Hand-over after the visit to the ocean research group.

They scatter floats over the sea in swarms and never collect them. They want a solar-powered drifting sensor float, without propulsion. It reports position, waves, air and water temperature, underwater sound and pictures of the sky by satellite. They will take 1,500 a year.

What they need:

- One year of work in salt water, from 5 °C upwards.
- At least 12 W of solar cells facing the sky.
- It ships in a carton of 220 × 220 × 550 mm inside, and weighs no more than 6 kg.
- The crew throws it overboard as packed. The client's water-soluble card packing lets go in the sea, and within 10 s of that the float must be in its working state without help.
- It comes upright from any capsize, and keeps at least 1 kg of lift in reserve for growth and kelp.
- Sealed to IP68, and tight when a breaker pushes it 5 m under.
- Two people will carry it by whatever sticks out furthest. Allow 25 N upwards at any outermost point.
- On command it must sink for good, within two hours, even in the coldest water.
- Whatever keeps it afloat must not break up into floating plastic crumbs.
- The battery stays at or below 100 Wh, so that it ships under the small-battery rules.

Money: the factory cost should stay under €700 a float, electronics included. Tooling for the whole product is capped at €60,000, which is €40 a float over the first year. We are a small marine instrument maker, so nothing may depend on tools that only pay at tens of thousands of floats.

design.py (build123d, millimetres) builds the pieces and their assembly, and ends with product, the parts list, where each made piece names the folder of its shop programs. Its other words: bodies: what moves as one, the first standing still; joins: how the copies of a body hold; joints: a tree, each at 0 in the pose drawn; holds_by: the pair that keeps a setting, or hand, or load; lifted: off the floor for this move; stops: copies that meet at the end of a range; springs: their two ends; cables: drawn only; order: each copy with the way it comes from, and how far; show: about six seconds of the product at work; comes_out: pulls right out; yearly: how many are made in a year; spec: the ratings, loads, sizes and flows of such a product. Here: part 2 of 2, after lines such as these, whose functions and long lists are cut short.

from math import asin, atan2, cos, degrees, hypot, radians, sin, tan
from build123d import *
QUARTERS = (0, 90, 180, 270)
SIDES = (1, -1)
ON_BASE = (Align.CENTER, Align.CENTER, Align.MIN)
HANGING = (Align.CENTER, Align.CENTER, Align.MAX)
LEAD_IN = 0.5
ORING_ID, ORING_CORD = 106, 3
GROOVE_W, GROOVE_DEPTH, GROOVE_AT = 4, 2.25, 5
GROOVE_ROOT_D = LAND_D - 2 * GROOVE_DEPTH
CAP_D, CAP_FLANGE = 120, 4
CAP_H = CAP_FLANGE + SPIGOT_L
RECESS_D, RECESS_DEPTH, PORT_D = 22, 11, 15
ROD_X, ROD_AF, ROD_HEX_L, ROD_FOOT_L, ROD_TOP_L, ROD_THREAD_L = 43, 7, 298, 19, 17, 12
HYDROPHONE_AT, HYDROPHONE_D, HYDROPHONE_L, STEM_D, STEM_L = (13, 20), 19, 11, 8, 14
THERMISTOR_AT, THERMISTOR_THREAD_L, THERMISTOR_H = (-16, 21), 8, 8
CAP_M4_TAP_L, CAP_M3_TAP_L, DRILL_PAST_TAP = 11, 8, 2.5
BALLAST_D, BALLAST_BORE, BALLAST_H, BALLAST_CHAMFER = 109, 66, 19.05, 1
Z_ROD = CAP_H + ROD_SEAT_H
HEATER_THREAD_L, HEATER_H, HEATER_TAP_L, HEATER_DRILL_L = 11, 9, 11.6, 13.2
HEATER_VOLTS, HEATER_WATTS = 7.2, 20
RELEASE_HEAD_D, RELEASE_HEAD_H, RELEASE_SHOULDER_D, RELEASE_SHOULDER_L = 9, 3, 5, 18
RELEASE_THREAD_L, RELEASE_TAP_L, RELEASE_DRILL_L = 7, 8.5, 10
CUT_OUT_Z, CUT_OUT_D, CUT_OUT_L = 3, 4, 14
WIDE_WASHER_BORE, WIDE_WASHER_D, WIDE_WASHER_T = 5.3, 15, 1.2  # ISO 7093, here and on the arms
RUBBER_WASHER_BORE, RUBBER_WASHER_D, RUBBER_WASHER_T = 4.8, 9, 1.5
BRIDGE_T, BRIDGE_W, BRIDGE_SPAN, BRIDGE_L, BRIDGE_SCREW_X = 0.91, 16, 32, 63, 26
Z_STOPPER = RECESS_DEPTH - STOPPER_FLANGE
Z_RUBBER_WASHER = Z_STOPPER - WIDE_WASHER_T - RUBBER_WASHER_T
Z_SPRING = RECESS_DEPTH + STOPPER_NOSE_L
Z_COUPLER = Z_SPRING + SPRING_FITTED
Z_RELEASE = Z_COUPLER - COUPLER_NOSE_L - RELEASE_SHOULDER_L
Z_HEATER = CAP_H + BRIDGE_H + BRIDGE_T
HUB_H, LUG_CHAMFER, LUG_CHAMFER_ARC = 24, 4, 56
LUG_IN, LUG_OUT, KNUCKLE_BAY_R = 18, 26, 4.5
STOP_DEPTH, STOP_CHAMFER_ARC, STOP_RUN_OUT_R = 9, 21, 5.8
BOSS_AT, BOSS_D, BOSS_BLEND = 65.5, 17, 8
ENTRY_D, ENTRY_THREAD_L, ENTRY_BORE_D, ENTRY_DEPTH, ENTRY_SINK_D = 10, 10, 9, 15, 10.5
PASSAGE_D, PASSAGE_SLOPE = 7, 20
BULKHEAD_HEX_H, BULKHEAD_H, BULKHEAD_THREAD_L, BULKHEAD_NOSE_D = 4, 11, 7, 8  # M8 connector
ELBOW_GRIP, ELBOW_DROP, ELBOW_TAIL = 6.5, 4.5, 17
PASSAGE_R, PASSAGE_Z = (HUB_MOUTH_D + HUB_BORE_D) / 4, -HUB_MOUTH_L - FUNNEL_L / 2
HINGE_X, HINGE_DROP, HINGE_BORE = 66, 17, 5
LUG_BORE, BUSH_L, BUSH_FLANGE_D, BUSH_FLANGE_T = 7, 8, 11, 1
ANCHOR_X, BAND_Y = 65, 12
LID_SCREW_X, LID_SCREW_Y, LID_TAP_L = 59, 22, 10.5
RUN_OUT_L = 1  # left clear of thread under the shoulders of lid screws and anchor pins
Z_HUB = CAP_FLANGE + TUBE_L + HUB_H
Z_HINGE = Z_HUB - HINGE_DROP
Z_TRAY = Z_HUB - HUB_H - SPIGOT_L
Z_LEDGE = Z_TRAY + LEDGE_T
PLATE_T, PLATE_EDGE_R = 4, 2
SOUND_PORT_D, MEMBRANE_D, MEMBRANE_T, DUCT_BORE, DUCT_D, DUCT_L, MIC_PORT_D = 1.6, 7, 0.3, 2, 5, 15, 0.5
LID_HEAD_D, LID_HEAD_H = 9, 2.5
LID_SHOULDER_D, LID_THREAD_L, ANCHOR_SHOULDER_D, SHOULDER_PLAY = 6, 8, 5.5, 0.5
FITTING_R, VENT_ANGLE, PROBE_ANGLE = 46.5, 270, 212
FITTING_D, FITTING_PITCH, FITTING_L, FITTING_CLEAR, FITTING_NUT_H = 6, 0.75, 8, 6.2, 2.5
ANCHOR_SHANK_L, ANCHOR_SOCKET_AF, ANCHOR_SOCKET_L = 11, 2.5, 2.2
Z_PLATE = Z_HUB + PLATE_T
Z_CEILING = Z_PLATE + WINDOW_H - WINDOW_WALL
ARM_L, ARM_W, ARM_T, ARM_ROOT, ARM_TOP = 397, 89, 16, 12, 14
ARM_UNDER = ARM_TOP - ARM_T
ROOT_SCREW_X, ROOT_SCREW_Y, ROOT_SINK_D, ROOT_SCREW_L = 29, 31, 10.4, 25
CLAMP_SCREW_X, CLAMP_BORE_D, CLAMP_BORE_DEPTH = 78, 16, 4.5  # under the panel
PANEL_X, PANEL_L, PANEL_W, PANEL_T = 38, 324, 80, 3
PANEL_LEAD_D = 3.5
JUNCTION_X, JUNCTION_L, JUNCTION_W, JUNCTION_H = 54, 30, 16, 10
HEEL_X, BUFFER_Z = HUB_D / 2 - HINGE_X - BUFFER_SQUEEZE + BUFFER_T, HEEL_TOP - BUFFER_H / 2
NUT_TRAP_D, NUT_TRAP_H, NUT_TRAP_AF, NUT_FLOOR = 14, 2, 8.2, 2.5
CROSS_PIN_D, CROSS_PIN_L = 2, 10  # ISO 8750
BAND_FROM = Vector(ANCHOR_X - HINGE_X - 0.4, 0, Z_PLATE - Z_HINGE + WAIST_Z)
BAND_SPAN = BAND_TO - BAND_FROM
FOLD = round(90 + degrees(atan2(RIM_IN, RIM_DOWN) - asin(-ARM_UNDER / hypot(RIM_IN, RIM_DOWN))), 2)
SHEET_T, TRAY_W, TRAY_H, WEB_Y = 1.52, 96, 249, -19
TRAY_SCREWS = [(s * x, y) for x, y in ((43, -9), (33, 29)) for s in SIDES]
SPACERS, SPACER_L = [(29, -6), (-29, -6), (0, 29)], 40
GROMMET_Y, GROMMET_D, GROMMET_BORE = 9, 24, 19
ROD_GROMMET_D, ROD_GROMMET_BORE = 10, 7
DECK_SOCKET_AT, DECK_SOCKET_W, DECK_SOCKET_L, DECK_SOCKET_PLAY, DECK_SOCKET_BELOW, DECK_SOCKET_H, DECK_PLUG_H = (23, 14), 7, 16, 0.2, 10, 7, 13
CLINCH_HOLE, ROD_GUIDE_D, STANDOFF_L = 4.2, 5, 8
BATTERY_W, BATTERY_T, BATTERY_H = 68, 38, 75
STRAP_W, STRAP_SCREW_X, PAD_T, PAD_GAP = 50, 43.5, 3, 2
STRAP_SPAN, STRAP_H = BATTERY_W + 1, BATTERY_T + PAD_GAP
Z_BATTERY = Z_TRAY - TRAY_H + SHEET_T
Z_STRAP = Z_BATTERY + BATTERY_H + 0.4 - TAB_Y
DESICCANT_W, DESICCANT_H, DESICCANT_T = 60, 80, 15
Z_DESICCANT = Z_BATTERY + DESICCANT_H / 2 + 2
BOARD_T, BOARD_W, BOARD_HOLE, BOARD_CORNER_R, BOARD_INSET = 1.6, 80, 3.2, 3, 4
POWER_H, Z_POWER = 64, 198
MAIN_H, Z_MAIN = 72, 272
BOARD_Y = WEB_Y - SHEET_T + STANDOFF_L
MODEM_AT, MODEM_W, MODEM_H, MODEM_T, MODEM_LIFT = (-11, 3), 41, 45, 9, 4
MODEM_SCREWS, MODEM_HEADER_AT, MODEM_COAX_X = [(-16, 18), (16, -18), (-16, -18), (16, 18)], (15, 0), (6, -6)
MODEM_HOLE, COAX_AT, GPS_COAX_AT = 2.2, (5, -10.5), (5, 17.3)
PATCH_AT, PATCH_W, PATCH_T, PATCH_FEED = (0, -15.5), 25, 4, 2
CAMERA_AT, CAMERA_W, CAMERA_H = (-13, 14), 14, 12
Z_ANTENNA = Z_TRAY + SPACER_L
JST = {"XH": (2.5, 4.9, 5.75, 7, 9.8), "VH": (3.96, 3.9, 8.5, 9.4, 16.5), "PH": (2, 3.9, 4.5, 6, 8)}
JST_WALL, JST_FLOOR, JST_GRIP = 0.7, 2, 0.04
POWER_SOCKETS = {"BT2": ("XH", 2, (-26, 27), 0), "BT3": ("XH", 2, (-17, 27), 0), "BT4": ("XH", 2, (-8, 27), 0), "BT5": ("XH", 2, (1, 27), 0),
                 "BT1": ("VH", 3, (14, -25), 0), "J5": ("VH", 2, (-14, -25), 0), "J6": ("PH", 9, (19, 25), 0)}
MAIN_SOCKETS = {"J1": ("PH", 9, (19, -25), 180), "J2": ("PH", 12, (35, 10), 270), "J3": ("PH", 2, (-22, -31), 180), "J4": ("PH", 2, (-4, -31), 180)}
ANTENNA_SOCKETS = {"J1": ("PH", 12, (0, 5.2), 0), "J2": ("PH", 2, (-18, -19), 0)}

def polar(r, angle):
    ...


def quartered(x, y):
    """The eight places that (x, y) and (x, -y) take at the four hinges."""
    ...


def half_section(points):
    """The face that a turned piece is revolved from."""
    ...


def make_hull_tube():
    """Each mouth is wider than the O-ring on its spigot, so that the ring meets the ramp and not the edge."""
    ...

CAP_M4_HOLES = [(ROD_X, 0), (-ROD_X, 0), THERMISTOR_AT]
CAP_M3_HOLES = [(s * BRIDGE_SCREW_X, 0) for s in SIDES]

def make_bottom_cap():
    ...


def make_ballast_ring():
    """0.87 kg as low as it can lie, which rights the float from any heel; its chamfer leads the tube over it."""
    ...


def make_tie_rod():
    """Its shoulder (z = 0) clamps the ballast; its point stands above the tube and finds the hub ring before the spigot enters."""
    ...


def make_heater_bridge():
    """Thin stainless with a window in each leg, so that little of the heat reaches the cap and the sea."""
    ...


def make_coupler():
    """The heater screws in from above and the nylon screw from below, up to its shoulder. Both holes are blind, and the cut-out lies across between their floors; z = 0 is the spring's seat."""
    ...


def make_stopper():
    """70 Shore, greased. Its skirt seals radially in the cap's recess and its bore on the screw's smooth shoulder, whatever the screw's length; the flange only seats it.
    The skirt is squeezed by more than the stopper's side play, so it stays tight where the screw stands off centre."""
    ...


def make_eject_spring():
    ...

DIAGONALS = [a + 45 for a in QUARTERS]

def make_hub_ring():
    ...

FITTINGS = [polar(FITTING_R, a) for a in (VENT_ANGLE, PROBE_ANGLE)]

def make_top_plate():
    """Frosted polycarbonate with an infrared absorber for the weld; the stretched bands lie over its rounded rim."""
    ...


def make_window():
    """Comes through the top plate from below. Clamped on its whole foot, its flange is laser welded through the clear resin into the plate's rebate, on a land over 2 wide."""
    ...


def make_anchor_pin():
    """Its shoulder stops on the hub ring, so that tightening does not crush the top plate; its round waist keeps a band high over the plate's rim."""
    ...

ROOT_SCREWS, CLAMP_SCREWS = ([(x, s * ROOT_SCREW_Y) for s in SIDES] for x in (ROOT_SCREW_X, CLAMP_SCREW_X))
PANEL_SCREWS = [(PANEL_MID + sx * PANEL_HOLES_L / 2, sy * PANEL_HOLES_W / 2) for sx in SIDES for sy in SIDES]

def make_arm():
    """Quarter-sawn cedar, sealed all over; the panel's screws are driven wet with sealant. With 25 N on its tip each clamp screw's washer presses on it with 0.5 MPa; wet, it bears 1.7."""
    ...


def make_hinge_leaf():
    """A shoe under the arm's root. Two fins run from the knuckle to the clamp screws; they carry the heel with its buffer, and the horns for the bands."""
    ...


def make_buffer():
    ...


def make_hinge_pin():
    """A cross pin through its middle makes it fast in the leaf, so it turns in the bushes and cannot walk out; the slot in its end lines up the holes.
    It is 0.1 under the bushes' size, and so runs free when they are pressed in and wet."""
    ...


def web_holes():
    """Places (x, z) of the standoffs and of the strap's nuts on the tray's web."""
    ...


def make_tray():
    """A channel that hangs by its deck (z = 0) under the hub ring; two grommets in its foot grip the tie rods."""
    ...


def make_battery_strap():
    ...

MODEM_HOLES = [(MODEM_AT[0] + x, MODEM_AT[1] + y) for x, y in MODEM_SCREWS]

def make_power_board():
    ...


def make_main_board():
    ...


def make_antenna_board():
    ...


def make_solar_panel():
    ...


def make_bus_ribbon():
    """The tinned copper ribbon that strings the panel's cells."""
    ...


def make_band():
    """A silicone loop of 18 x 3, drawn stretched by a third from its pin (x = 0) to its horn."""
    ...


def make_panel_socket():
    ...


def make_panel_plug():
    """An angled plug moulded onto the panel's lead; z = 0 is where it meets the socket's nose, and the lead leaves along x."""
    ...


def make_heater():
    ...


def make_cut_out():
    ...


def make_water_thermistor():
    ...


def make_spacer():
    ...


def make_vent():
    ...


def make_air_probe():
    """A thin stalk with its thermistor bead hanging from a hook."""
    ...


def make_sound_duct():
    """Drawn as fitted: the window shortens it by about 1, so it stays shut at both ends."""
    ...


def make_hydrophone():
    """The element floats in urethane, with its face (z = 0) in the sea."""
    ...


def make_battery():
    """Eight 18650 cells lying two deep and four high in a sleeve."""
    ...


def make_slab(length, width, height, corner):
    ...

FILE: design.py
def make_modem():
    """Stands on four feet and on its 20-way connector; the sockets for the antenna and the position receiver are on its upper edge."""
    with BuildPart() as modem:
        with Locations((0, 0, MODEM_LIFT)):
            add(make_slab(MODEM_W, MODEM_H, MODEM_T, 2))
        with Locations(MODEM_HEADER_AT):
            Box(5, 13, MODEM_LIFT, align=ON_BASE)
        with Locations(*MODEM_SCREWS):
            Cylinder(2.25, MODEM_LIFT, align=ON_BASE)
            Cylinder(1, 5, align=ON_BASE, mode=Mode.SUBTRACT)
        with Locations(*[Location((x, MODEM_H / 2, MODEM_LIFT + MODEM_T / 2), (-90, 0, 0)) for x in MODEM_COAX_X]):
            Cylinder(2, 5, align=ON_BASE)
    return modem.part


def make_patch_antenna():
    with BuildPart() as patch:
        add(make_slab(PATCH_W, PATCH_W, PATCH_T, 2))
        with Locations((0, 0, PATCH_T)):
            Box(PATCH_W - 6, PATCH_W - 6, 0.1, align=ON_BASE)
            with Locations((0, PATCH_FEED)):
                Cylinder(1.2, 0.8, align=ON_BASE)
    return patch.part


def make_camera():
    with BuildPart() as camera:
        add(make_slab(CAMERA_W, CAMERA_W, 2, 1))
        Box(9, 9, 6, align=ON_BASE)
        Cylinder(4, CAMERA_H, align=ON_BASE)
        with Locations((0, 0, CAMERA_H - 1)):
            Cone(1.5, 3.2, 1, align=ON_BASE, mode=Mode.SUBTRACT)
    return camera.part


def make_coax_plug():
    with BuildPart() as plug:
        Box(3, 3, 0.5, align=ON_BASE)
        Cylinder(1.4, 2.5, align=ON_BASE)
    return plug.part


def plug_body(series, ways, grip=0.0):
    """The part of a JST plug that enters its header, with the rib that keys it."""
    pitch, ends, width, _, _ = JST[series]
    with BuildSketch(Plane.XY.offset(JST_FLOOR), mode=Mode.PRIVATE) as body:
        Rectangle(pitch * (ways - 1) + ends - 2 * JST_WALL + grip, width - 2 * JST_WALL + grip)
        Rectangle(pitch, width / 2, align=(Align.CENTER, Align.MAX))
    return body.sketch


def make_socket(series, ways):
    pitch, ends, width, height, _ = JST[series]
    with BuildPart() as socket:
        Box(pitch * (ways - 1) + ends, width, height, align=ON_BASE)
        extrude(plug_body(series, ways), height, mode=Mode.SUBTRACT)
    return socket.part


def make_plug(series, ways):
    with BuildPart() as plug:
        extrude(plug_body(series, ways, JST_GRIP), JST[series][4] - JST_FLOOR)
    return plug.part


def deck_plug_body(grip=0.0):
    """The part of the hub's plug that enters the socket in the deck, with the rib that keys it."""
    with BuildSketch(mode=Mode.PRIVATE) as body:
        Rectangle(DECK_SOCKET_W - 2 + grip, DECK_SOCKET_L - 2 + grip)
        Rectangle(DECK_SOCKET_W / 2, 3, align=(Align.MIN, Align.CENTER))
    return body.sketch


def make_deck_socket():
    """Its ears lie on the deck (z = 0), and a sprung barb at each end catches under it."""
    end, under = DECK_SOCKET_L / 2, -SHEET_T
    half = [(end, -DECK_SOCKET_BELOW), (end, under - 4), (end + 0.6, under), (end, under), (end, 0), (end + 2, 0), (end + 2, 1.5), (end, 1.5), (end, DECK_SOCKET_H)]
    with BuildPart() as socket:
        with BuildSketch(Plane.YZ):
            Polygon(*half, *[(-y, z) for y, z in reversed(half)], align=None)
        extrude(amount=DECK_SOCKET_W / 2, both=True)
        extrude(deck_plug_body(), DECK_SOCKET_H, mode=Mode.SUBTRACT)
    return socket.part


def make_deck_plug():
    with BuildPart() as plug:
        extrude(deck_plug_body(JST_GRIP), DECK_PLUG_H)
    return plug.part


def make_grommet(hole=GROMMET_D, opening=GROMMET_BORE):
    with BuildPart() as grommet:
        bore, neck, lip = opening / 2, hole / 2, hole / 2 + 2
        revolve(half_section([(bore, 2), (lip, 2), (lip, 0), (neck, 0), (neck, -SHEET_T), (lip, -SHEET_T), (lip - 1, -SHEET_T - 2), (bore, -SHEET_T - 2)]), Axis.Z)
    return grommet.part


# ---------------------------------------------------------------- standard parts

def make_ring(bore, outside, height):
    with BuildPart() as ring:
        Cylinder(outside / 2, height, align=ON_BASE)
        Hole(bore / 2)
    return ring.part


def make_o_ring():
    """Drawn as fitted: stretched 1 %, it clings to the root of its groove."""
    with BuildPart() as ring:
        Torus((GROOVE_ROOT_D + ORING_CORD) / 2, ORING_CORD / 2)
    return ring.part


def make_pan_screw(d, length, head_d, head_h, point=0.0):
    """Pan head with a cross recess; a tapping screw has a point."""
    tip = [(0.1 * d, -length), (d / 2, point - length)] if point else [(0.39 * d, -length), (d / 2, 0.12 * d - length)]
    with BuildPart() as screw:
        revolve(half_section([(0, -length), *tip, (d / 2, 0), (head_d / 2, 0), (head_d / 2, head_h), (0, head_h)]), Axis.Z)
        fillet(screw.edges().sort_by(Axis.Z)[-1], head_h / 2)
        with BuildSketch(Plane.XY.offset(head_h)):
            Rectangle(0.5 * head_d, 0.12 * head_d)
            Rectangle(0.12 * head_d, 0.5 * head_d)
        extrude(amount=-0.6 * head_h, mode=Mode.SUBTRACT)
    return screw.part


def make_hinge_bush():
    """z = 0 is the back of its flange, on the lug's inner face; the flange takes the knuckle's side thrust."""
    with BuildPart() as bush:
        Cylinder(BUSH_FLANGE_D / 2, BUSH_FLANGE_T, align=ON_BASE)
        Cylinder(LUG_BORE / 2 + 0.02, BUSH_L - BUSH_FLANGE_T, align=HANGING)
        chamfer(bush.edges().sort_by(Axis.Z)[0], 0.3)
        Hole(HINGE_BORE / 2 + 0.04)
    return bush.part


def make_shoulder_screw(head_d, head_h, shoulder_d, shoulder_l, thread_l):
    """M4, with a hexagon socket. It is tightened against its shoulder, so what lies under its head is not crushed."""
    tip = -shoulder_l - thread_l
    with BuildPart() as screw:
        revolve(half_section([(0, tip), (2 - LEAD_IN, tip), (2, tip + LEAD_IN), (2, -shoulder_l), (shoulder_d / 2, -shoulder_l), (shoulder_d / 2, 0),
                              (head_d / 2, 0), (head_d / 2, head_h), (0, head_h)]), Axis.Z)
        fillet(screw.edges().sort_by(Axis.Z)[-1], 1)
        with BuildSketch(Plane.XY.offset(head_h)):
            RegularPolygon(1.5, 6, major_radius=False)
        extrude(amount=-2, mode=Mode.SUBTRACT)
    return screw.part


def make_lid_screw():
    return make_shoulder_screw(LID_HEAD_D, LID_HEAD_H, LID_SHOULDER_D, PLATE_T, LID_THREAD_L)


def make_release_screw():
    return make_shoulder_screw(RELEASE_HEAD_D, RELEASE_HEAD_H, RELEASE_SHOULDER_D, RELEASE_SHOULDER_L, RELEASE_THREAD_L)


def make_root_screw():
    """Countersunk, with a cross recess; z = 0 is the rim of its countersink."""
    head, top, seat = 4.65, -0.2, 2.5 - ROOT_SINK_D / 2
    with BuildPart() as screw:
        revolve(half_section([(0, top - ROOT_SCREW_L), (2, top - ROOT_SCREW_L), (2.5, top + LEAD_IN - ROOT_SCREW_L), (2.5, seat), (head, head - ROOT_SINK_D / 2), (head, top), (0, top)]), Axis.Z)
        with BuildSketch():
            Rectangle(5, 1.1)
            Rectangle(1.1, 5)
        extrude(amount=-2.2, mode=Mode.SUBTRACT)
    return screw.part


def make_clamp_screw():
    with BuildPart() as screw:
        with BuildSketch(Plane.XZ):
            with BuildLine():
                Polyline((1.9, 2.75), (0, 2.75), (0, -ROOT_SCREW_L), (2, -ROOT_SCREW_L), (2.5, LEAD_IN - ROOT_SCREW_L), (2.5, 0), (4.75, 0), (4.75, 0.4))
                RadiusArc((1.9, 2.75), (4.75, 0.4), 5)
            make_face()
        revolve(axis=Axis.Z)
        with BuildSketch(Plane.XY.offset(2.75)):
            RegularPolygon(1.5, 6, major_radius=False)
        extrude(amount=-2, mode=Mode.SUBTRACT)
    return screw.part


def make_nut(d, across, hex_h, collar_h=0):
    """A lock nut has a collar for its nylon insert."""
    with BuildPart() as nut:
        with BuildSketch():
            RegularPolygon(across / 2, 6, major_radius=False)
        extrude(amount=hex_h)
        Cylinder(0.47 * across, hex_h + collar_h, align=ON_BASE)
        Hole(d / 2)
    return nut.part


def make_fitting_nut():
    with BuildPart() as nut:
        with BuildSketch():
            RegularPolygon(4, 6, major_radius=False)
            Circle(FITTING_D / 2, mode=Mode.SUBTRACT)
        extrude(amount=-FITTING_NUT_H)
    return nut.part


def make_cross_pin():
    with BuildPart() as pin:
        Cylinder(CROSS_PIN_D / 2 + 0.02, CROSS_PIN_L)
        chamfer(pin.edges().filter_by(GeomType.CIRCLE), 0.2)
        Hole(CROSS_PIN_D / 4)
    return pin.part


def make_clinch_nut():
    with BuildPart() as nut:
        Cylinder(3.15, 1.5, align=ON_BASE)
        Cylinder(CLINCH_HOLE / 2, 0.9, align=HANGING)
        Hole(1.5)
    return nut.part


# ---------------------------------------------------------------- places

FLIP = Rot(180, 0, 0)
HINGES = [Rot(0, 0, a) * Pos(HINGE_X, 0, Z_HINGE) for a in QUARTERS]
BAND_PLACES = [hinge * Pos(0, s * BAND_Y) * Pos(BAND_FROM) * Rot(0, degrees(atan2(-BAND_SPAN.Z, BAND_SPAN.X)), 0) for hinge in HINGES for s in SIDES]
ENTRIES = [Rot(0, 0, a) * Pos(BOSS_AT, 0, Z_HUB - HUB_H) * FLIP for a in DIAGONALS]
CUT_OUT = Pos(0, 0, Z_COUPLER + CUT_OUT_Z) * Rot(90, 0, 0)


def facing_y(x, y, z):
    """A place whose z axis points along +y and whose y axis points up."""
    return Plane((x, y, z), x_dir=(-1, 0, 0), z_dir=(0, 1, 0)).location


POWER, MAIN, ANTENNA = facing_y(0, BOARD_Y, Z_POWER), facing_y(0, BOARD_Y, Z_MAIN), Pos(0, 0, Z_ANTENNA)
MODEM = MAIN * Pos(*MODEM_AT, BOARD_T)
SOCKETS = {(board, ref): (series, ways, face * Pos(*at) * side * Rot(0, 0, turn))
           for board, face, side, table in (("Power board", POWER * Pos(0, 0, BOARD_T), Pos(), POWER_SOCKETS), ("Main board", MAIN * Pos(0, 0, BOARD_T), Pos(), MAIN_SOCKETS),
                                            ("Antenna board", ANTENNA, FLIP, ANTENNA_SOCKETS))
           for ref, (series, ways, at, turn) in table.items()}
CONNECTORS = [("XH", 2), ("VH", 3), ("VH", 2), ("PH", 9), ("PH", 12), ("PH", 2)]


def connectors(make, series, ways):
    part = make(series, ways)
    return [place * part for s, w, place in SOCKETS.values() if (s, w) == (series, ways)]


def connector_copy(board, ref, what):
    """The name of the socket or plug at a board's reference."""
    series, ways, _ = SOCKETS[board, ref]
    alike = [key for key, (s, w, _) in SOCKETS.items() if (s, w) == (series, ways)]
    return f"{series}{ways} {what}-{alike.index((board, ref)) + 1}"


if __name__ == "__main__":
    arm, leaf, panel, ribbon, band = make_arm(), make_hinge_leaf(), make_solar_panel(), make_bus_ribbon(), make_band()
    hinge_pin, anchor_pin, cross_pin, hinge_bush, buffer = make_hinge_pin(), make_anchor_pin(), make_cross_pin(), make_hinge_bush(), make_buffer()
    root_screw, root_nut, panel_screw = make_root_screw(), make_nut(5, 8, 4.7, 1.5), make_pan_screw(3.5, 16, 6.6, 2.9, 2.8)
    clamp_screw, wide_washer = make_clamp_screw(), make_ring(WIDE_WASHER_BORE, WIDE_WASHER_D, WIDE_WASHER_T)
    lid_screw, o_ring, panel_socket, panel_plug, spacer = make_lid_screw(), make_o_ring(), make_panel_socket(), make_panel_plug(), make_spacer()
    tie_rod, rod_nut, rod_washer, rod_grommet = make_tie_rod(), make_nut(4, 7, 3.2, 1.8), make_ring(4.3, 9, 0.8), make_grommet(ROD_GROMMET_D, ROD_GROMMET_BORE)
    strap_screw, short_screw, tray_screw = (make_pan_screw(3, length, 5.6, 2.4) for length in (6, 8, 10))
    modem_screw, coax_plug, fitting_nut = make_pan_screw(2, 5, 4, 1.6), make_coax_plug(), make_fitting_nut()
    clinch_nut, standoff = make_clinch_nut(), make_ring(3, CLINCH_HOLE, STANDOFF_L)
    standoff_places, strap_places = web_holes()
    assembly = Compound(children=[
        Location() * make_bottom_cap(),  # Bottom cap-1
        Pos(0, 0, CAP_FLANGE) * make_hull_tube(),  # Hull tube-1
        Pos(0, 0, Z_HUB) * make_hub_ring(),  # Hub ring-1
        Pos(0, 0, Z_HUB) * make_top_plate(),  # Top plate-1
        Pos(0, 0, Z_HUB) * make_window(),  # Window-1
        Pos(0, 0, Z_CEILING - MEMBRANE_T) * make_slab(MEMBRANE_D, MEMBRANE_D, MEMBRANE_T, 2),  # Sound membrane-1
        ANTENNA * Pos(0, 0, BOARD_T) * make_sound_duct(),  # Sound duct-1
        Pos(0, 0, CAP_FLANGE + GROOVE_AT + GROOVE_W / 2) * o_ring,  # O-ring-1
        Pos(0, 0, Z_HUB - HUB_H - GROOVE_AT - GROOVE_W / 2) * o_ring,  # O-ring-2
        Pos(0, 0, Z_HUB - GROOVE_DEPTH / 2) * o_ring,  # O-ring-3
        *[Pos(x, y, Z_PLATE) * lid_screw for x, y in quartered(LID_SCREW_X, LID_SCREW_Y)],  # Lid screw
        *[Pos(x, y, Z_PLATE) * anchor_pin for x, y in quartered(ANCHOR_X, BAND_Y)],  # Anchor pin
        Pos(*FITTINGS[0], Z_PLATE) * make_vent(),  # Vent-1
        Pos(*FITTINGS[1], Z_PLATE) * Rot(0, 0, PROBE_ANGLE - 90) * make_air_probe(),  # Air probe-1
        *[Rot(0, 0, a) * Pos(FITTING_R, 0, Z_HUB) * Rot(0, 0, 30) * fitting_nut for a in (VENT_ANGLE, PROBE_ANGLE)],  # Fitting nut
        *[entry * Rot(0, 0, 30) * panel_socket for entry in ENTRIES],  # Panel socket
        *[entry * Pos(0, 0, BULKHEAD_H) * panel_plug for entry in ENTRIES],  # Panel plug
        *[hinge * leaf for hinge in HINGES],  # Hinge leaf
        *[hinge * Pos(HEEL_X, 0, BUFFER_Z) * Plane.YZ.location * buffer for hinge in HINGES],  # Buffer
        *[hinge * arm for hinge in HINGES],  # Arm
        *[hinge * panel for hinge in HINGES],  # Solar panel
        *[hinge * ribbon for hinge in HINGES],  # Bus ribbon
        *[hinge * Pos(x, y, ARM_TOP + PANEL_T) * panel_screw for hinge in HINGES for x, y in PANEL_SCREWS],  # Panel screw
        *[hinge * Pos(x, y, ARM_TOP) * root_screw for hinge in HINGES for x, y in ROOT_SCREWS],  # Root screw
        *[hinge * Pos(x, y, ARM_TOP - CLAMP_BORE_DEPTH) * wide_washer for hinge in HINGES for x, y in CLAMP_SCREWS],  # Clamp washer
        *[hinge * Pos(x, y, ARM_TOP - CLAMP_BORE_DEPTH + WIDE_WASHER_T) * clamp_screw for hinge in HINGES for x, y in CLAMP_SCREWS],  # Clamp screw
        *[hinge * Pos(x, y, ARM_UNDER - NUT_FLOOR) * FLIP * Rot(0, 0, 90) * root_nut for hinge in HINGES for x, y in ROOT_SCREWS + CLAMP_SCREWS],  # Root nut
        *[hinge * Rot(-90, 0, 0) * hinge_pin for hinge in HINGES],  # Hinge pin
        *[hinge * Pos(0, s * LUG_IN) * Rot(90 * s, 0, 0) * hinge_bush for hinge in HINGES for s in SIDES],  # Hinge bush
        *[hinge * cross_pin for hinge in HINGES],  # Cross pin
        *[place * band for place in BAND_PLACES],  # Band
        Pos(0, 0, CAP_H) * make_heater_bridge(),  # Heater bridge-1
        *[Pos(x, y, CAP_H + BRIDGE_T) * short_screw for x, y in CAP_M3_HOLES],  # Bridge screw
        Pos(0, 0, Z_COUPLER) * make_coupler(),  # Coupler-1
        Pos(0, 0, Z_HEATER) * make_heater(),  # Heater-1
        CUT_OUT * make_cut_out(),  # Thermal cut-out-1
        Pos(0, 0, Z_SPRING) * make_eject_spring(),  # Eject spring-1
        Pos(0, 0, Z_STOPPER) * make_stopper(),  # Stopper-1
        Pos(0, 0, Z_STOPPER - WIDE_WASHER_T) * wide_washer,  # Plug washer-1
        Pos(0, 0, Z_RUBBER_WASHER) * make_ring(RUBBER_WASHER_BORE, RUBBER_WASHER_D, RUBBER_WASHER_T),  # Rubber washer-1
        Pos(0, 0, Z_RELEASE) * FLIP * make_release_screw(),  # Release screw-1
        Pos(*HYDROPHONE_AT) * make_hydrophone(),  # Hydrophone-1
        Pos(*HYDROPHONE_AT, CAP_H) * make_nut(STEM_D, 13, 4),  # Hydrophone nut-1
        Pos(*THERMISTOR_AT, CAP_H) * make_water_thermistor(),  # Water thermistor-1
        Pos(0, 0, CAP_H) * make_ballast_ring(),  # Ballast ring-1
        *[Pos(s * ROD_X, 0, Z_ROD) * Rot(0, 0, 30) * tie_rod for s in SIDES],  # Tie rod
        *[Pos(s * ROD_X, 0, Z_LEDGE) * rod_washer for s in SIDES],  # Rod washer
        *[Pos(s * ROD_X, 0, Z_LEDGE + 0.8) * rod_nut for s in SIDES],  # Rod nut
        Pos(0, 0, Z_TRAY) * make_tray(),  # Tray-1
        *[Pos(x, y, Z_TRAY - SHEET_T) * FLIP * clinch_nut for x, y in TRAY_SCREWS + SPACERS],  # Clinch nut
        *[facing_y(x, WEB_Y - SHEET_T, z) * FLIP * clinch_nut for x, z in strap_places],  # Clinch nut
        *[facing_y(x, WEB_Y - SHEET_T, z) * standoff for x, z in standoff_places],  # Standoff
        *[Pos(x, y, Z_LEDGE) * tray_screw for x, y in TRAY_SCREWS],  # Tray screw
        Pos(0, GROMMET_Y, Z_TRAY) * make_grommet(),  # Grommet-1
        *[Pos(s * ROD_X, 0, Z_BATTERY) * rod_grommet for s in SIDES],  # Rod grommet
        Pos(*DECK_SOCKET_AT, Z_TRAY) * make_deck_socket(),  # Deck socket-1
        Pos(*DECK_SOCKET_AT, Z_TRAY) * make_deck_plug(),  # Deck plug-1
        Pos(0, WEB_Y, Z_BATTERY) * make_battery(),  # Battery-1
        facing_y(0, WEB_Y, Z_STRAP) * make_battery_strap(),  # Battery strap-1
        facing_y(0, WEB_Y + STRAP_H - PAD_T, Z_STRAP) * make_slab(BATTERY_W - 8, STRAP_W - 10, PAD_T, 1),  # Battery pad-1
        *[facing_y(x, WEB_Y + SHEET_T, z) * strap_screw for x, z in strap_places],  # Strap screw
        facing_y(0, WEB_Y - SHEET_T, Z_DESICCANT) * FLIP * make_slab(DESICCANT_W, DESICCANT_H, DESICCANT_T, 5),  # Desiccant-1
        POWER * make_power_board(),  # Power board-1
        MAIN * make_main_board(),  # Main board-1
        ANTENNA * make_antenna_board(),  # Antenna board-1
        *[facing_y(x, BOARD_Y + BOARD_T, z) * short_screw for x, z in standoff_places],  # Board screw
        *[ANTENNA * Pos(x, y, BOARD_T) * short_screw for x, y in SPACERS],  # Board screw
        *[Pos(x, y, Z_TRAY) * spacer for x, y in SPACERS],  # Spacer
        MODEM * make_modem(),  # Satellite modem-1
        *[MAIN * Pos(x, y) * FLIP * modem_screw for x, y in MODEM_HOLES],  # Modem screw
        ANTENNA * Pos(*PATCH_AT, BOARD_T) * make_patch_antenna(),  # Patch antenna-1
        ANTENNA * Pos(*CAMERA_AT, BOARD_T) * make_camera(),  # Sky camera-1
        *[ANTENNA * Pos(*at) * FLIP * coax_plug for at in (COAX_AT, GPS_COAX_AT)],  # Coax connector
        *connectors(make_socket, "XH", 2),  # XH2 socket
        *connectors(make_plug, "XH", 2),  # XH2 plug
        *connectors(make_socket, "VH", 3),  # VH3 socket
        *connectors(make_plug, "VH", 3),  # VH3 plug
        *connectors(make_socket, "VH", 2),  # VH2 socket
        *connectors(make_plug, "VH", 2),  # VH2 plug
        *connectors(make_socket, "PH", 9),  # PH9 socket
        *connectors(make_plug, "PH", 9),  # PH9 plug
        *connectors(make_socket, "PH", 12),  # PH12 socket
        *connectors(make_plug, "PH", 12),  # PH12 plug
        *connectors(make_socket, "PH", 2),  # PH2 socket
        *connectors(make_plug, "PH", 2),  # PH2 plug
    ])


# ---------------------------------------------------------------- cables

CABLE_BEND = 3.4  # radius of a bend, in diameters
DECK_PITCH = 3


def station(body, at, way):
    return [body, [round(v, 2) for v in at], [round(v, 3) for v in way.normalized()]]


def laid(corners, radius):
    """Stations of a cable inside the hull that runs through the corners and rounds each one."""
    points = [Vector(c) for c in corners]
    ways = [(b - a).normalized() for a, b in zip(points, points[1:])]
    stations = [(points[0], ways[0])]
    for corner, before, after in zip(points[1:], ways, ways[1:]):
        back = radius * tan(radians(before.get_angle(after)) / 2)
        stations += [(corner - before * back, before), (corner + after * back, after)]
    return [station("hull", at, way) for at, way in [*stations, (points[-1], ways[-1])]]

def plug_end(board, ref, out=0, pin=None):
    """Where the wires, or that of one pin, leave a plug; or a point that far beyond."""
    series, ways, place = SOCKETS[board, ref]
    return (place * Pos(JST[series][0] * (pin - (ways + 1) / 2) if pin else 0, 0, JST[series][4] + out)).position


def into_plug(board, ref, out):
    return [plug_end(board, ref, out), plug_end(board, ref)]


def panel_lead(k):
    """From the junction box up between the horns, over the prong, and in a slack loop into the plug under the boss."""
    z, arm = Z_HINGE + ARM_TOP, f"arm {k + 1}"
    tail = (ENTRIES[-1] * Pos(ELBOW_TAIL, 0, BULKHEAD_H + ELBOW_DROP)).position
    stations = [(arm, (HINGE_X + JUNCTION_X, 0, z - 6), (-1, 0, 0)), (arm, (112, 0, z - 6), (-1, 0, 0)), (arm, (97, -4, z + 12), (-0.3, -0.45, 0.85)),
                (arm, (84, -48, z + 16), (-0.25, -0.85, -0.45)), ("hull", (73, -73, z - 20), (0, 0, -1)), ("hull", tail, (-1, 1, 0))]
    return {"d": PANEL_LEAD_D, "finish": "black rubber", "through": [station(body, *(Vector(v).rotate(Axis.Z, QUARTERS[k]) for v in pair)) for body, *pair in stations]}


def lead(d, finish, *corners):
    return {"d": d, "finish": finish, "through": laid(corners, CABLE_BEND * d)}


def deck_way(k):
    """Where the pair of panel k passes the plug and the socket in the deck."""
    return DECK_SOCKET_AT[0], DECK_SOCKET_AT[1] + (-1.5, 0.5, 1.5, -0.5)[k] * DECK_PITCH


def socket_wires(k):
    """The sheathed pair of a panel's socket, through the slanted drilling and round spacer and probe lead to the hub's plug."""
    angle, rise = QUARTERS[k] - 45, tan(radians(PASSAGE_SLOPE))
    on_slant = [(*polar(r, angle), Z_HUB + PASSAGE_Z + (PASSAGE_R - r) * rise) for r in (BOSS_AT, 46)]
    over = Z_TRAY + DECK_PLUG_H + 12
    detour = {0: [(19, -12, over + 3)], 3: [(4, -24, over + 5)]}.get(k, [])
    return lead(2, "red plastic", (*polar(BOSS_AT, angle), Z_HUB - HUB_H + BULKHEAD_THREAD_L - 2), *on_slant, *detour, (*deck_way(k), over), (*deck_way(k), Z_TRAY + DECK_PLUG_H))


def deck_wires(k, ref):
    """The same pair, from the socket in the deck to the power board."""
    front = plug_end("Power board", ref, deck_way(k)[1] + 2)
    return lead(2, "red plastic", (*deck_way(k), Z_TRAY - DECK_SOCKET_BELOW), (*deck_way(k), Z_TRAY - 22), (front.X, front.Y, Z_TRAY - 56), front, plug_end("Power board", ref))


def cap_lead(d, finish, corners, board, ref, out, pin=None):
    """From the bottom cap, up in front of the battery to its plug."""
    front = plug_end(board, ref, out, pin)
    return lead(d, finish, *corners, (front.X, front.Y, corners[-1][2]), front, plug_end(board, ref, 0, pin))


def heater_wires():
    """The cut-out lies in series with the heater."""
    top, over, end, z = Z_HEATER + HEATER_H, Z_HEATER + 17, CUT_OUT_L / 2, Z_COUPLER + CUT_OUT_Z
    return [cap_lead(1.8, "white glass fibre", [(0, end, z), (0, end + 9, z), (10, end + 9, over - 8)], "Power board", "J5", 24, 1),
            lead(1.8, "white glass fibre", (0, -end, z), (0, -end - 10, z), (0, -end - 10, over), (0, -1.5, over), (0, -1.5, top)),
            cap_lead(1.8, "white glass fibre", [(0, 1.5, top), (0, 1.5, over)], "Power board", "J5", 24, 2)]


def battery_wire(pin, d, finish):
    front = plug_end("Power board", "BT1", 10, pin)
    return lead(d, finish, (front.X, front.Y, Z_BATTERY + BATTERY_H - 2), front, plug_end("Power board", "BT1", 0, pin))


antenna_plug, main_plug = plug_end("Antenna board", "J1"), plug_end("Main board", "J2", 24)
probe_plug = plug_end("Antenna board", "J2", 8)
modem_socket, gps_socket = ((MODEM * Pos(x, MODEM_H / 2 + 5, MODEM_LIFT + MODEM_T / 2)).position for x in MODEM_COAX_X)


# ---------------------------------------------------------------- product

def copies(name, first, last=None):
    return [f"{name}-{n}" for n in range(first, (last or first) + 1)]


def of_arm(name, k, each=1):
    return copies(name, k * each + 1, (k + 1) * each)


def thread(male, d, pitch, start, end, at=(0, 0)):
    return {"male": male, "d": d, "pitch": pitch, "from": [*at, start], "to": [*at, end]}


def put(names, way=(0, 0, 1), travel=40):
    return {"put": names, "from": list(way), "travel": travel}


def outward(k, x, y, z=0):
    """A direction in the frame of arm k."""
    return [round(v) for v in Vector(x, y, z).rotate(Axis.Z, QUARTERS[k])]


def on_board(board, what):
    return [connector_copy(b, ref, what) for b, ref in SOCKETS if b == board]


def arm_steps(k):
    return [
        {"group": f"arm {k + 1}", "steps": [
            {"put": of_arm("Hinge leaf", k)}, put(of_arm("Buffer", k), outward(k, -1, 0)), put(of_arm("Root nut", k, 4), DOWN), put(of_arm("Arm", k)), put(of_arm("Root screw", k, 2)),
            put(of_arm("Clamp washer", k, 2)), put(of_arm("Clamp screw", k, 2)), put(of_arm("Solar panel", k) + of_arm("Bus ribbon", k)), put(of_arm("Panel screw", k, 4))]},
        put([f"@arm {k + 1}"], outward(k, 1, 0)), put(of_arm("Hinge pin", k), outward(k, 0, 1), 62), put(of_arm("Cross pin", k), DOWN, 15),
        {"put": of_arm("Band", k, 2), "in_place": "opened"},
    ]


def all_arms(angle):
    return {f"hinge {k + 1}": angle for k in range(4)}


DOWN, FRONT, BACK = (0, 0, -1), (0, 1, 0), (0, -1, 0)
STAINLESS, DARK_HULL = "stainless steel", "#23272d paint"
PANEL_UNIT = "solar panel 12 V 3.5 W, 324 x 80, polymer laminate with junction box and lead"
JST_NAMES = {"XH": "3 A", "VH": "10 A", "PH": "2 A"}
PLUG_STROKE = 38  # clear of the cap
CAP_PLUGS = [connector_copy(board, ref, "plug") for board, ref in (("Power board", "J5"), ("Main board", "J3"), ("Main board", "J4"))]

product = {
    "name": "Solar-powered floating swarm robot (ocean drifter buoy)",
    "yearly": 1500,
    "pieces": {
        "Bottom cap": {"folder": "bottom_cap", "material": "aluminium 6061-T6", "finish": DARK_HULL,
                       "threads": [thread(False, 4, 0.7, CAP_H, CAP_H - CAP_M4_TAP_L, at) for at in CAP_M4_HOLES]},
        "Hull tube": {"folder": "hull_tube", "material": "aluminium 6061-T6", "finish": DARK_HULL},
        "Hub ring": {"folder": "hub_ring", "material": "aluminium 6061-T6", "finish": "#2443b4 paint",
                     "threads": [thread(False, 4, 0.7, -RUN_OUT_L, -STOP_DEPTH, at) for at in quartered(ANCHOR_X, BAND_Y)]},
        "Top plate": {"folder": "top_plate", "material": "PC", "finish": "#cfd2d8 plastic"},
        "Window": {"folder": "window", "material": "PC", "finish": "clear"},
        "Anchor pin": {"folder": "anchor_pin", "material": "stainless steel 316", "finish": STAINLESS, "threads": [thread(True, 4, 0.7, -PLATE_T - 0.7, -ANCHOR_SHANK_L)]},
        "Hinge leaf": {"folder": "hinge_leaf", "material": "PBT-GF30", "finish": "#8f9096 plastic"},
        "Hinge pin": {"folder": "hinge_pin", "material": "stainless steel 316", "finish": STAINLESS},
        "Buffer": {"folder": "buffer", "material": "rubber EPDM", "finish": "black rubber"},
        "Arm": {"folder": "arm", "material": "cedar", "finish": "beech"},
        "Tie rod": {"folder": "tie_rod", "material": "aluminium 6061-T6", "finish": "aluminium",
                    "threads": [thread(True, 4, 0.7, -ROD_FOOT_L, ROD_THREAD_L - ROD_FOOT_L), thread(True, 4, 0.7, ROD_HEX_L + ROD_TOP_L, ROD_HEX_L + ROD_TOP_L - ROD_THREAD_L)]},
        "Heater bridge": {"folder": "heater_bridge", "material": "stainless steel 304", "finish": STAINLESS},
        "Coupler": {"folder": "coupler", "material": "brass C360", "finish": "brass"},
        "Eject spring": {"folder": "eject_spring", "material": "stainless steel 304", "finish": STAINLESS},
        "Stopper": {"folder": "stopper", "material": "rubber EPDM", "finish": "black rubber"},
        "Ballast ring": {"folder": "ballast_ring", "material": "mild steel S235", "finish": "zinc steel"},
        "Tray": {"folder": "tray", "material": "aluminium 5052-H32", "finish": "aluminium"},
        "Battery strap": {"folder": "battery_strap", "material": "aluminium 5052-H32", "finish": "aluminium"},
        "Power board": {"folder": "power_board", "material": "FR4", "finish": "green plastic"},
        "Main board": {"folder": "main_board", "material": "FR4", "finish": "green plastic"},
        "Antenna board": {"folder": "antenna_board", "material": "FR4", "finish": "white plastic"},
        "Solar panel": {"bought": PANEL_UNIT, "finish": "#53546b plastic", "material": "FR4", "grams": 110},
        "Bus ribbon": {"bought": PANEL_UNIT, "finish": "#eceef4 paint", "material": "copper", "grams": 2},
        "Band": {"bought": "elastic tension band, high-strength silicone loop 18 x 3, 70 Shore, 500 % at break", "finish": "#3c3d48 rubber", "material": "silicone", "grams": 0.6},
        "O-ring": {"bought": f"ORING {ORING_ID}x{ORING_CORD}", "material": "rubber NBR", "finish": "black rubber"},
        "Vent": {"bought": "screw-in membrane vent M6 x 0.75, oleophobic ePTFE under a cap, 150 ml/min of air either way at 70 mbar, tight to 0.6 bar of water, IP68, with O-ring", "finish": "white plastic", "material": "PA6", "grams": 1,
                 "threads": [thread(True, FITTING_D, FITTING_PITCH, 0, -FITTING_L)]},
        "Air probe": {"bought": "air temperature probe, NTC 10k on a stalk, M6 x 0.75 with O-ring", "finish": "#c9b765 plastic", "material": "PA6", "grams": 3,
                      "threads": [thread(True, FITTING_D, FITTING_PITCH, 0, -FITTING_L)]},
        "Fitting nut": {"bought": "panel nut M6 x 0.75, 8 across flats", "finish": "brass", "material": "brass C360", "grams": 0.6,
                        "threads": [thread(False, FITTING_D, FITTING_PITCH, 0, -FITTING_NUT_H)]},
        "Sound membrane": {"bought": "self-adhesive acoustic membrane 7 x 7, non-porous, IP68", "finish": "white plastic", "material": "PET", "grams": 0.02},
        "Sound duct": {"bought": f"silicone sleeve {DUCT_BORE} x {DUCT_D} x {DUCT_L}", "finish": "white rubber", "material": "silicone", "grams": 0.3},
        "Panel socket": {"bought": "M8 bulkhead socket, 2 ways, keyed, 4 A, IP68, potted, positionable, M10 x 1 with O-ring and sheathed, crimped wires", "finish": "#77797e plastic",
                         "material": "PBT-GF30", "grams": 5, "threads": [thread(True, ENTRY_D, 1, 0, -BULKHEAD_THREAD_L), thread(True, BULKHEAD_NOSE_D, 1, BULKHEAD_H, BULKHEAD_HEX_H)]},
        "Panel plug": {"bought": "M8 angled plug with coupling nut, 2 ways, keyed, 4 A, IP68, moulded onto the panel's lead", "finish": "black plastic", "material": "PBT-GF30", "grams": 4,
                       "threads": [thread(False, BULKHEAD_NOSE_D, 1, 0, -ELBOW_GRIP)]},
        "Deck socket": {"bought": "Micro-Fit 3.0 panel-mount housing, 8 ways, keyed, 5 A", "finish": "black plastic", "material": "PA6", "grams": 2},
        "Deck plug": {"bought": "Micro-Fit 3.0 crimp plug, 8 ways, keyed, 5 A", "finish": "black plastic", "material": "PA6", "grams": 1.5},
        "Heater": {"bought": f"screw-in cartridge heater M6, {HEATER_VOLTS} V {HEATER_WATTS} W", "finish": STAINLESS, "material": "stainless steel 304", "grams": 7,
                   "threads": [thread(True, 6, 1, 0, -HEATER_THREAD_L)]},
        "Thermal cut-out": {"bought": "thermal fuse 260 C, 5 A, ceramic tube 3.9 x 14, with glass-fibre leads", "finish": "white plastic", "material": "ceramic", "grams": 0.8},
        "Release screw": {"bought": "nylon shoulder screw M4, shoulder 5 x 18, thread 7 long with undercut", "finish": "white plastic", "material": "PA6", "grams": 0.7,
                          "threads": [thread(True, 4, 0.7, -RELEASE_SHOULDER_L, -RELEASE_SHOULDER_L - RELEASE_THREAD_L)]},
        "Rubber washer": {"bought": "rubber sealing washer 4.8 x 9 x 1.5, 80 Shore", "finish": "black rubber", "material": "rubber EPDM", "grams": 0.1},
        "Hydrophone": {"bought": "flush through-hull piezo hydrophone 19 x 11, potted in urethane, M8 x 1 with O-ring", "finish": "black plastic", "material": "TPU", "grams": 12,
                       "threads": [thread(True, STEM_D, 1, HYDROPHONE_L + STEM_L, HYDROPHONE_L + 2)]},
        "Water thermistor": {"bought": "screw-in temperature probe M4, NTC 10k", "finish": STAINLESS, "material": "stainless steel 304", "grams": 3,
                             "threads": [thread(True, 4, 0.7, 0, -THERMISTOR_THREAD_L)]},
        "Battery": {"bought": "lithium-ion battery pack 2S4P 7.2 V 13.4 Ah 96 Wh, with protection, balancer and thermistor", "finish": "#2f6fb5 plastic", "material": "PVC", "grams": 410},
        "Battery pad": {"bought": "self-adhesive foam pad 60 x 40 x 3", "finish": "black rubber", "material": "foam", "grams": 0.6},
        "Desiccant": {"bought": "self-adhesive paper sachet of silica gel, 50 g", "finish": "white plastic", "material": "card", "grams": 53},
        "Grommet": {"bought": "rubber grommet for a 24 mm hole", "finish": "black rubber", "material": "rubber EPDM", "grams": 2},
        "Rod grommet": {"bought": "rubber grommet for a 10 mm hole, bore 7", "finish": "black rubber", "material": "rubber EPDM", "grams": 0.6},
        "Spacer": {"bought": "hexagon spacer M3 x 40, male to female", "finish": "aluminium", "material": "aluminium 6061-T6", "grams": 3,
                   "threads": [thread(True, 3, 0.5, 0, -6), thread(False, 3, 0.5, SPACER_L, SPACER_L - 9)]},
        "Satellite modem": {"bought": "Iridium 9602 short burst data modem with GPS pass-through, 5 V 1.5 A peak", "finish": "aluminium", "material": "aluminium 6061-T6", "grams": 30,
                            "threads": [thread(False, 2, 0.4, 0, 5, at) for at in MODEM_SCREWS]},
        "Patch antenna": {"bought": "ceramic patch antenna 25 x 25 x 4, dual band, 1575 and 1621 MHz", "finish": "#f4ecdf plastic", "material": "ceramic", "grams": 10},
        "Sky camera": {"bought": "serial JPEG camera module 14 x 14, wide-angle lens, 3.3 V 0.3 W", "finish": "#aeb4c2 plastic", "material": "ABS", "grams": 3},
        "Coax connector": {"bought": "U.FL receptacle with its plug", "finish": "brass", "material": "brass C260", "grams": 0.1},
        **{f"{series}{ways} {what}": {"bought": f"JST {series} {sold_as}, {ways} ways, keyed, {JST_NAMES[series]}", "finish": "#eee9da plastic", "material": "PA6", "grams": 0.2 * ways}
           for series, ways in CONNECTORS for what, sold_as in (("socket", "header"), ("plug", "crimp plug"))},
        **{name: {"bought": standard, "finish": STAINLESS, "material": "stainless steel 316"} for name, standard in {
            "Panel screw": "TAPPING 3.5x16", "Clamp screw": f"ISO7380 M5x{ROOT_SCREW_L}", "Root nut": "ISO7040 M5", "Hydrophone nut": "ISO4035 M8x1",
            "Rod washer": "ISO7089 M4", "Rod nut": "ISO10511 M4", "Bridge screw": "ISO7045 M3x8", "Strap screw": "ISO7045 M3x6", "Board screw": "ISO7045 M3x8",
            "Tray screw": "ISO7045 M3x10", "Modem screw": "ISO7045 M2x5"}.items()},
        "Cross pin": {"bought": "coiled spring pin ISO 8750, 2 x 10, stainless A4", "finish": STAINLESS, "material": "stainless steel 316", "grams": 0.2},
        "Lid screw": {"bought": "low-head shoulder screw M4, shoulder 6 x 4, stainless A4", "finish": STAINLESS, "material": "stainless steel 316", "grams": 2.8,
                      "threads": [thread(True, 4, 0.7, -PLATE_T, -PLATE_T - LID_THREAD_L)]},
        "Root screw": {"bought": f"countersunk cross-head screw ISO 7046 M5 x {ROOT_SCREW_L}, stainless A4", "finish": STAINLESS, "material": "stainless steel 316", "grams": 3.8,
                       "threads": [thread(True, 5, 0.8, -3, -ROOT_SCREW_L)]},
        **{name: {"bought": "wide washer ISO 7093, 5.3 x 15 x 1.2, stainless A4", "finish": STAINLESS, "material": "stainless steel 316", "grams": 1.5} for name in ("Clamp washer", "Plug washer")},
        "Hinge bush": {"bought": "flanged plain bush 5 x 7 x 8, flange 11 x 1, acetal", "finish": "black plastic", "material": "acetal (POM)", "grams": 0.3},
        "Clinch nut": {"bought": "CLINCH M3"},
        "Standoff": {"bought": f"STANDOFF M3x{STANDOFF_L}"},
    },
    "bodies": {
        "hull": ["Bottom cap-1"],
        **{f"arm {k + 1}": [c for name, each in (("Hinge leaf", 1), ("Buffer", 1), ("Arm", 1), ("Solar panel", 1), ("Bus ribbon", 1), ("Panel screw", 4), ("Root screw", 2),
                                                  ("Clamp screw", 2), ("Clamp washer", 2), ("Root nut", 4), ("Hinge pin", 1), ("Cross pin", 1))
                            for c in of_arm(name, k, each)] for k in range(4)},
        "plug": ["Stopper-1", "Rubber washer-1", "Plug washer-1", "Release screw-1"],
    },
    "joins": [
        # Every metal thread without a lock nut is filled with a locking sealant that is safe on polycarbonate and keeps the sea from between steel and aluminium
        ["Window-1", "Top plate-1", "weld"], ["Release screw-1", "Stopper-1", "press"],
        *[[f"Bus ribbon-{n}", f"Solar panel-{n}", "glue"] for n in range(1, 5)],
        ["Battery pad-1", "Battery strap-1", "glue"], ["Desiccant-1", "Tray-1", "glue"], ["Sound membrane-1", "Window-1", "glue"], ["Sound duct-1", "Antenna board-1", "glue"],
        # The cut-out is bedded in ceramic cement.
        ["Thermal cut-out-1", "Coupler-1", "glue"],
        *[[f"Buffer-{n}", f"Hinge leaf-{n}", "snap"] for n in range(1, 5)],
        *[[c, "Tray-1", "press"] for c in copies("Clinch nut", 1, 9) + copies("Standoff", 1, 8)],
        *[[c, "Hub ring-1", "press"] for c in copies("Hinge bush", 1, 8)],
        *[[f"Cross pin-{n}", f"{name}-{n}", "press"] for n in range(1, 5) for name in ("Hinge pin", "Hinge leaf")],
        *[[c, "Antenna board-1", "solder"] for c in ("Patch antenna-1", "Sky camera-1", "Coax connector-1", "Coax connector-2")],
        *[[connector_copy(board, ref, "socket"), f"{board}-1", "solder"] for board, ref in SOCKETS],
        # A plug is held by its contacts and by the detent or latch of its housing
        *[[connector_copy(board, ref, "plug"), connector_copy(board, ref, "socket"), "press"] for board, ref in SOCKETS],
        ["Deck plug-1", "Deck socket-1", "press"], ["Deck socket-1", "Tray-1", "snap"],
    ],
    "joints": [
        *[{"name": f"hinge {k + 1}", "type": "hinge", "on": "hull", "moves": f"arm {k + 1}", "at": [*polar(HINGE_X, QUARTERS[k]), Z_HINGE], "axis": outward(k, 0, 1),
           "range": [0, FOLD], "lifted": True} for k in range(4)],
        # The nylon screw holds only the spring's 43 N (4.9 MPa); creep and swelling lengthen it 0.6, and the skirt seals over 3.5.
        # It is tightened to 0.1 N m against its shoulder, which seats on the coupler's nose; its tip stays 3 from the floor of a blind hole.
        # In water at 5 C the heater melts its thread in 4 minutes on a full pack, 8 at the 6.6 V kept in reserve, and 15 on one that holds only 6 V.
        # A pulse of 0.2 s proves heater and cut-out on the closed float: the battery dips about 0.3 V, which its sense line shows.
        # The spring then throws the plug out against 15 N of friction at most.
        # The plug is screwed in, and leaves once, without turning
        {"name": "scuttle", "type": "slide", "on": "hull", "moves": "plug", "at": [0, 0, RECESS_DEPTH], "axis": list(DOWN), "range": [0, PLUG_STROKE], "comes_out": True, "lifted": True,
         "holds_by": ["Release screw-1", "Coupler-1"]},
    ],
    "stops": [
        *[{"joint": f"hinge {n}", "at": 0, "between": [f"Buffer-{n}", "Hub ring-1"]} for n in range(1, 5)],
        *[{"joint": f"hinge {n}", "at": FOLD, "between": [f"Arm-{n}", "Bottom cap-1"]} for n in range(1, 5)],
        {"joint": "scuttle", "at": 0, "between": ["Release screw-1", "Coupler-1"]},
    ],
    # The two bands of an arm pull 38 N at 27 mm from its pin: 1.04 N m against 0.7 N m of weight in air; under water its lift adds 1.3 N m.
    # They run clear of the top plate until the arm dips 25 degrees.
    # Folded they are stretched 135 %, a quarter of what breaks them; the set that silicone takes in the box leaves 0.9 N m.
    # With the arm folded they lie over the top plate's rounded rim and do not run straight
    "springs": [
        *[{"copy": f"Band-{n + 1}", "from": ["hull", list(place.position)], "to": [f"arm {n // 2 + 1}", list((place * Pos(BAND_SPAN.length, 0)).position)]} for n, place in enumerate(BAND_PLACES)],
        {"copy": "Eject spring-1", "from": ["hull", [0, 0, Z_COUPLER]], "to": ["plug", [0, 0, Z_SPRING]]},
    ],
    # Rails:  solar 12 V 1.2 A, from the four panels through their sockets in the hub, the socket in the deck and blocking diodes (power board BT2 to BT5) to the charger;
    #         battery 7.2 V, fused at 5 A (BT1, with the pack's thermistor); 5 V 3 A for the modem and 3.3 V 2 A for the logic (J6 to main board J1).
    # Loads:  heater, 3.2 A at most from the battery through the arm and the fire switch, both off at reset (J5), and through the thermal cut-out;
    #         modem on the main board, with a coaxial lead to the patch antenna and one to the position receiver, which it cuts off while it sends;
    #         camera, position receiver, microphone and wake sensor on the antenna board (its J1 to main board J2), air probe (its J2);
    #         hydrophone (main board J3) and water thermistor (main board J4). There is no motor and no stop button.
    # Asleep: modem, camera and sensors have load switches that are open at reset. Until the magnet wakes it the float draws 0.1 mA, 7 % of the pack a year.
    "cables": [
        *[panel_lead(k) for k in range(4)],
        *[socket_wires(k) for k in range(4)],
        *[deck_wires(k, ref) for k, ref in enumerate(("BT2", "BT3", "BT4", "BT5"))],
        battery_wire(1, 2, "red plastic"), battery_wire(2, 2, "black plastic"), battery_wire(3, 1.4, "yellow plastic"),
        *heater_wires(),
        cap_lead(2, "black rubber", [(*HYDROPHONE_AT, HYDROPHONE_L + STEM_L), (*HYDROPHONE_AT, CAP_H + BALLAST_H + 8)], "Main board", "J3", 38),
        cap_lead(1.6, "yellow plastic", [(*THERMISTOR_AT, CAP_H + THERMISTOR_H), (*THERMISTOR_AT, CAP_H + BALLAST_H + 8)], "Main board", "J4", 31),
        lead(3.5, "grey plastic", *reversed(into_plug("Power board", "J6", 16)), *into_plug("Main board", "J1", 16)),
        # Each of these four has a bight, so that the lid and the antenna board lift out far enough to be unplugged.
        lead(3, "grey plastic", antenna_plug, (antenna_plug.X, antenna_plug.Y, Z_TRAY - 14), (-12, main_plug.Y, Z_TRAY - 26), (-12, main_plug.Y, Z_MAIN - 20),
             (main_plug.X, main_plug.Y, Z_MAIN - 20), main_plug, plug_end("Main board", "J2")),
        lead(1.4, "yellow plastic", (*FITTINGS[1], Z_PLATE - FITTING_L), (*FITTINGS[1], Z_LEDGE + 3), (12, -42, Z_LEDGE + 3), (12, -30, probe_plug.Z), probe_plug, plug_end("Antenna board", "J2")),
        lead(1.2, "black rubber", (*COAX_AT, Z_ANTENNA - 2.5), (*COAX_AT, Z_LEDGE + 9), (26, -22, Z_LEDGE + 9), (30, -14, Z_LEDGE + 2), (5, 3, Z_LEDGE + 2), (5, 3, Z_TRAY - 6),
             modem_socket + Vector(0, 0, 4), modem_socket),
        lead(1.2, "black rubber", (*GPS_COAX_AT, Z_ANTENNA - 2.5), (*GPS_COAX_AT, Z_ANTENNA - 8), (-26, 12, Z_LEDGE + 10), (-26, 22, Z_LEDGE + 3), (4, 13, Z_LEDGE + 3), (4, 13, Z_TRAY - 7),
             gps_socket + Vector(0, 0, 6), gps_socket),
    ],
    "order": [
        {"put": ["Bottom cap-1"]},
        put(["Hydrophone-1"], DOWN), put(["Hydrophone nut-1", "Water thermistor-1"]),
        {"group": "heater", "steps": [{"put": ["Coupler-1"]}, put(["Heater bridge-1"], travel=50), put(["Heater-1"]), put(["Thermal cut-out-1"], BACK)]},
        put(["@heater"]), put(copies("Bridge screw", 1, 2)),
        put(["Eject spring-1"], DOWN), put(["Stopper-1"], DOWN), put(["Plug washer-1"], DOWN), put(["Rubber washer-1"], DOWN), put(["Release screw-1"], DOWN),
        put(["O-ring-1"], travel=60), put(["Ballast ring-1"], travel=60), put(copies("Tie rod", 1, 2), travel=60),
        {"group": "power board", "steps": [{"put": ["Power board-1"]}, put(on_board("Power board", "socket"), FRONT)]},
        {"group": "main board", "steps": [{"put": ["Main board-1"]}, put(on_board("Main board", "socket"), FRONT), put(["Satellite modem-1"], FRONT), put(copies("Modem screw", 1, 4), BACK)]},
        {"group": "strap", "steps": [{"put": ["Battery strap-1"]}, put(["Battery pad-1"], BACK, 50)]},
        {"group": "core", "steps": [
            {"put": ["Tray-1"]}, put(copies("Clinch nut", 1, 7), DOWN, 10), put(copies("Clinch nut", 8, 9) + copies("Standoff", 1, 8), BACK, 15),
            put(["Grommet-1", "Deck socket-1"] + copies("Rod grommet", 1, 2), travel=15),
            put(["Desiccant-1"], BACK), put(["Battery-1"], FRONT, 60), put(["@strap"], FRONT, 60), put(copies("Strap screw", 1, 2), FRONT),
            put(["@power board"], FRONT, 60), put(["@main board"], FRONT, 60), put(copies("Board screw", 1, 8), FRONT), put(copies("Spacer", 1, 3)),
            put([plug for plug in on_board("Power board", "plug") + on_board("Main board", "plug") if plug not in CAP_PLUGS], FRONT, 20)]},
        # The core rests on the tie rods' upper shoulders while the cap's leads are plugged in the open, the heater last; then the tube goes over it.
        put(["@core"], travel=280), put(CAP_PLUGS[1:], FRONT, 20), put(CAP_PLUGS[:1], FRONT, 20), put(["Hull tube-1"], travel=370),
        # The sockets' crimped wires are drawn through the bare ring, and then snapped into the deck plug.
        {"group": "hub", "steps": [
            {"put": ["Hub ring-1"]}, put(copies("Panel socket", 1, 4), DOWN), put(["O-ring-2"], DOWN),
            *[put([bush], outward(k, 0, -s), 12) for k in range(4) for bush, s in zip(of_arm("Hinge bush", k, 2), SIDES)]]},
        put(["@hub"], travel=60), put(copies("Tray screw", 1, 4), travel=50), put(copies("Rod washer", 1, 2)), put(copies("Rod nut", 1, 2)), put(["Deck plug-1"]),
        # The antenna board is plugged while it is held beside the hub, and the air probe with the lid held beside
        {"group": "antenna board", "steps": [{"put": ["Antenna board-1"]}, put(["Patch antenna-1", "Sky camera-1", "Sound duct-1"]),
                                             put(on_board("Antenna board", "socket") + copies("Coax connector", 1, 2), DOWN), put(on_board("Antenna board", "plug"), DOWN)]},
        put(["@antenna board"]), put(copies("Board screw", 9, 11)), put(["O-ring-3"]),
        {"group": "lid", "steps": [{"put": ["Top plate-1"]}, put(["Window-1"], DOWN), put(["Sound membrane-1"], DOWN), put(["Vent-1", "Air probe-1"]), put(copies("Fitting nut", 1, 2), DOWN)]},
        put(["@lid"]), put(copies("Lid screw", 1, 8)), put(copies("Anchor pin", 1, 8)),
        # The arms are finished units, and go onto the closed and leak-tested hull.
        *[step for k in range(4) for step in arm_steps(k)],
        put(copies("Panel plug", 1, 4), DOWN, 15),
    ],
    "show": [
        {"move": all_arms(90), "seconds": 1.4},
        {"move": all_arms(0), "seconds": 1.4},
        {"move": {"hinge 1": 18, "hinge 2": 8, "hinge 4": 8}, "seconds": 0.7},
        {"move": {"hinge 1": 0, "hinge 2": 0, "hinge 3": 18, "hinge 4": 0}, "seconds": 0.8},
        {"move": {"hinge 3": 0}, "seconds": 0.7},
        {"move": {"scuttle": PLUG_STROKE}, "seconds": 1},
    ],
    # In a year the sealed cedar takes about 0.1 kg of water, and bare it would take 0.6 kg; with up to 1 kg in it the float rights itself from any heel.
    # The vent breathes both ways, so no suction builds up; it lets in about 10 g of damp a year, and the desiccant holds 15.
    # The heater runs once, hot enough to melt the nylon release screw. The sea's 35 mbar then drives the air out through the vent within an hour, and the flooded float is 1.3 kg heavier than the sea.
    "spec": {"grams": 5200, "size": [950, 950, None], "volts": 7.2, "watts": HEATER_WATTS, "ip": 68, "hot": {"Heater-1": 260}, "use": "outdoor, wet, salt water",
             # Half its weight on an arm's tip, as when it is carried by two; the plug is tight under 5 m of water.
             "loads": [{"on": "Arm-1", "newtons": 25, "way": [0, 0, 1], "at": [HINGE_X + ARM_L, 0, Z_HINGE + ARM_UNDER]}],
             "flows": [{"of": "sea water", "bar": 0.5, "in": [RECESS_D / 2 - 1, 0, 2], "out": [0, -20, CAP_H + 5], "open": {"scuttle": PLUG_STROKE}, "shut": {"scuttle": 0}, "bore": 6}]},
}
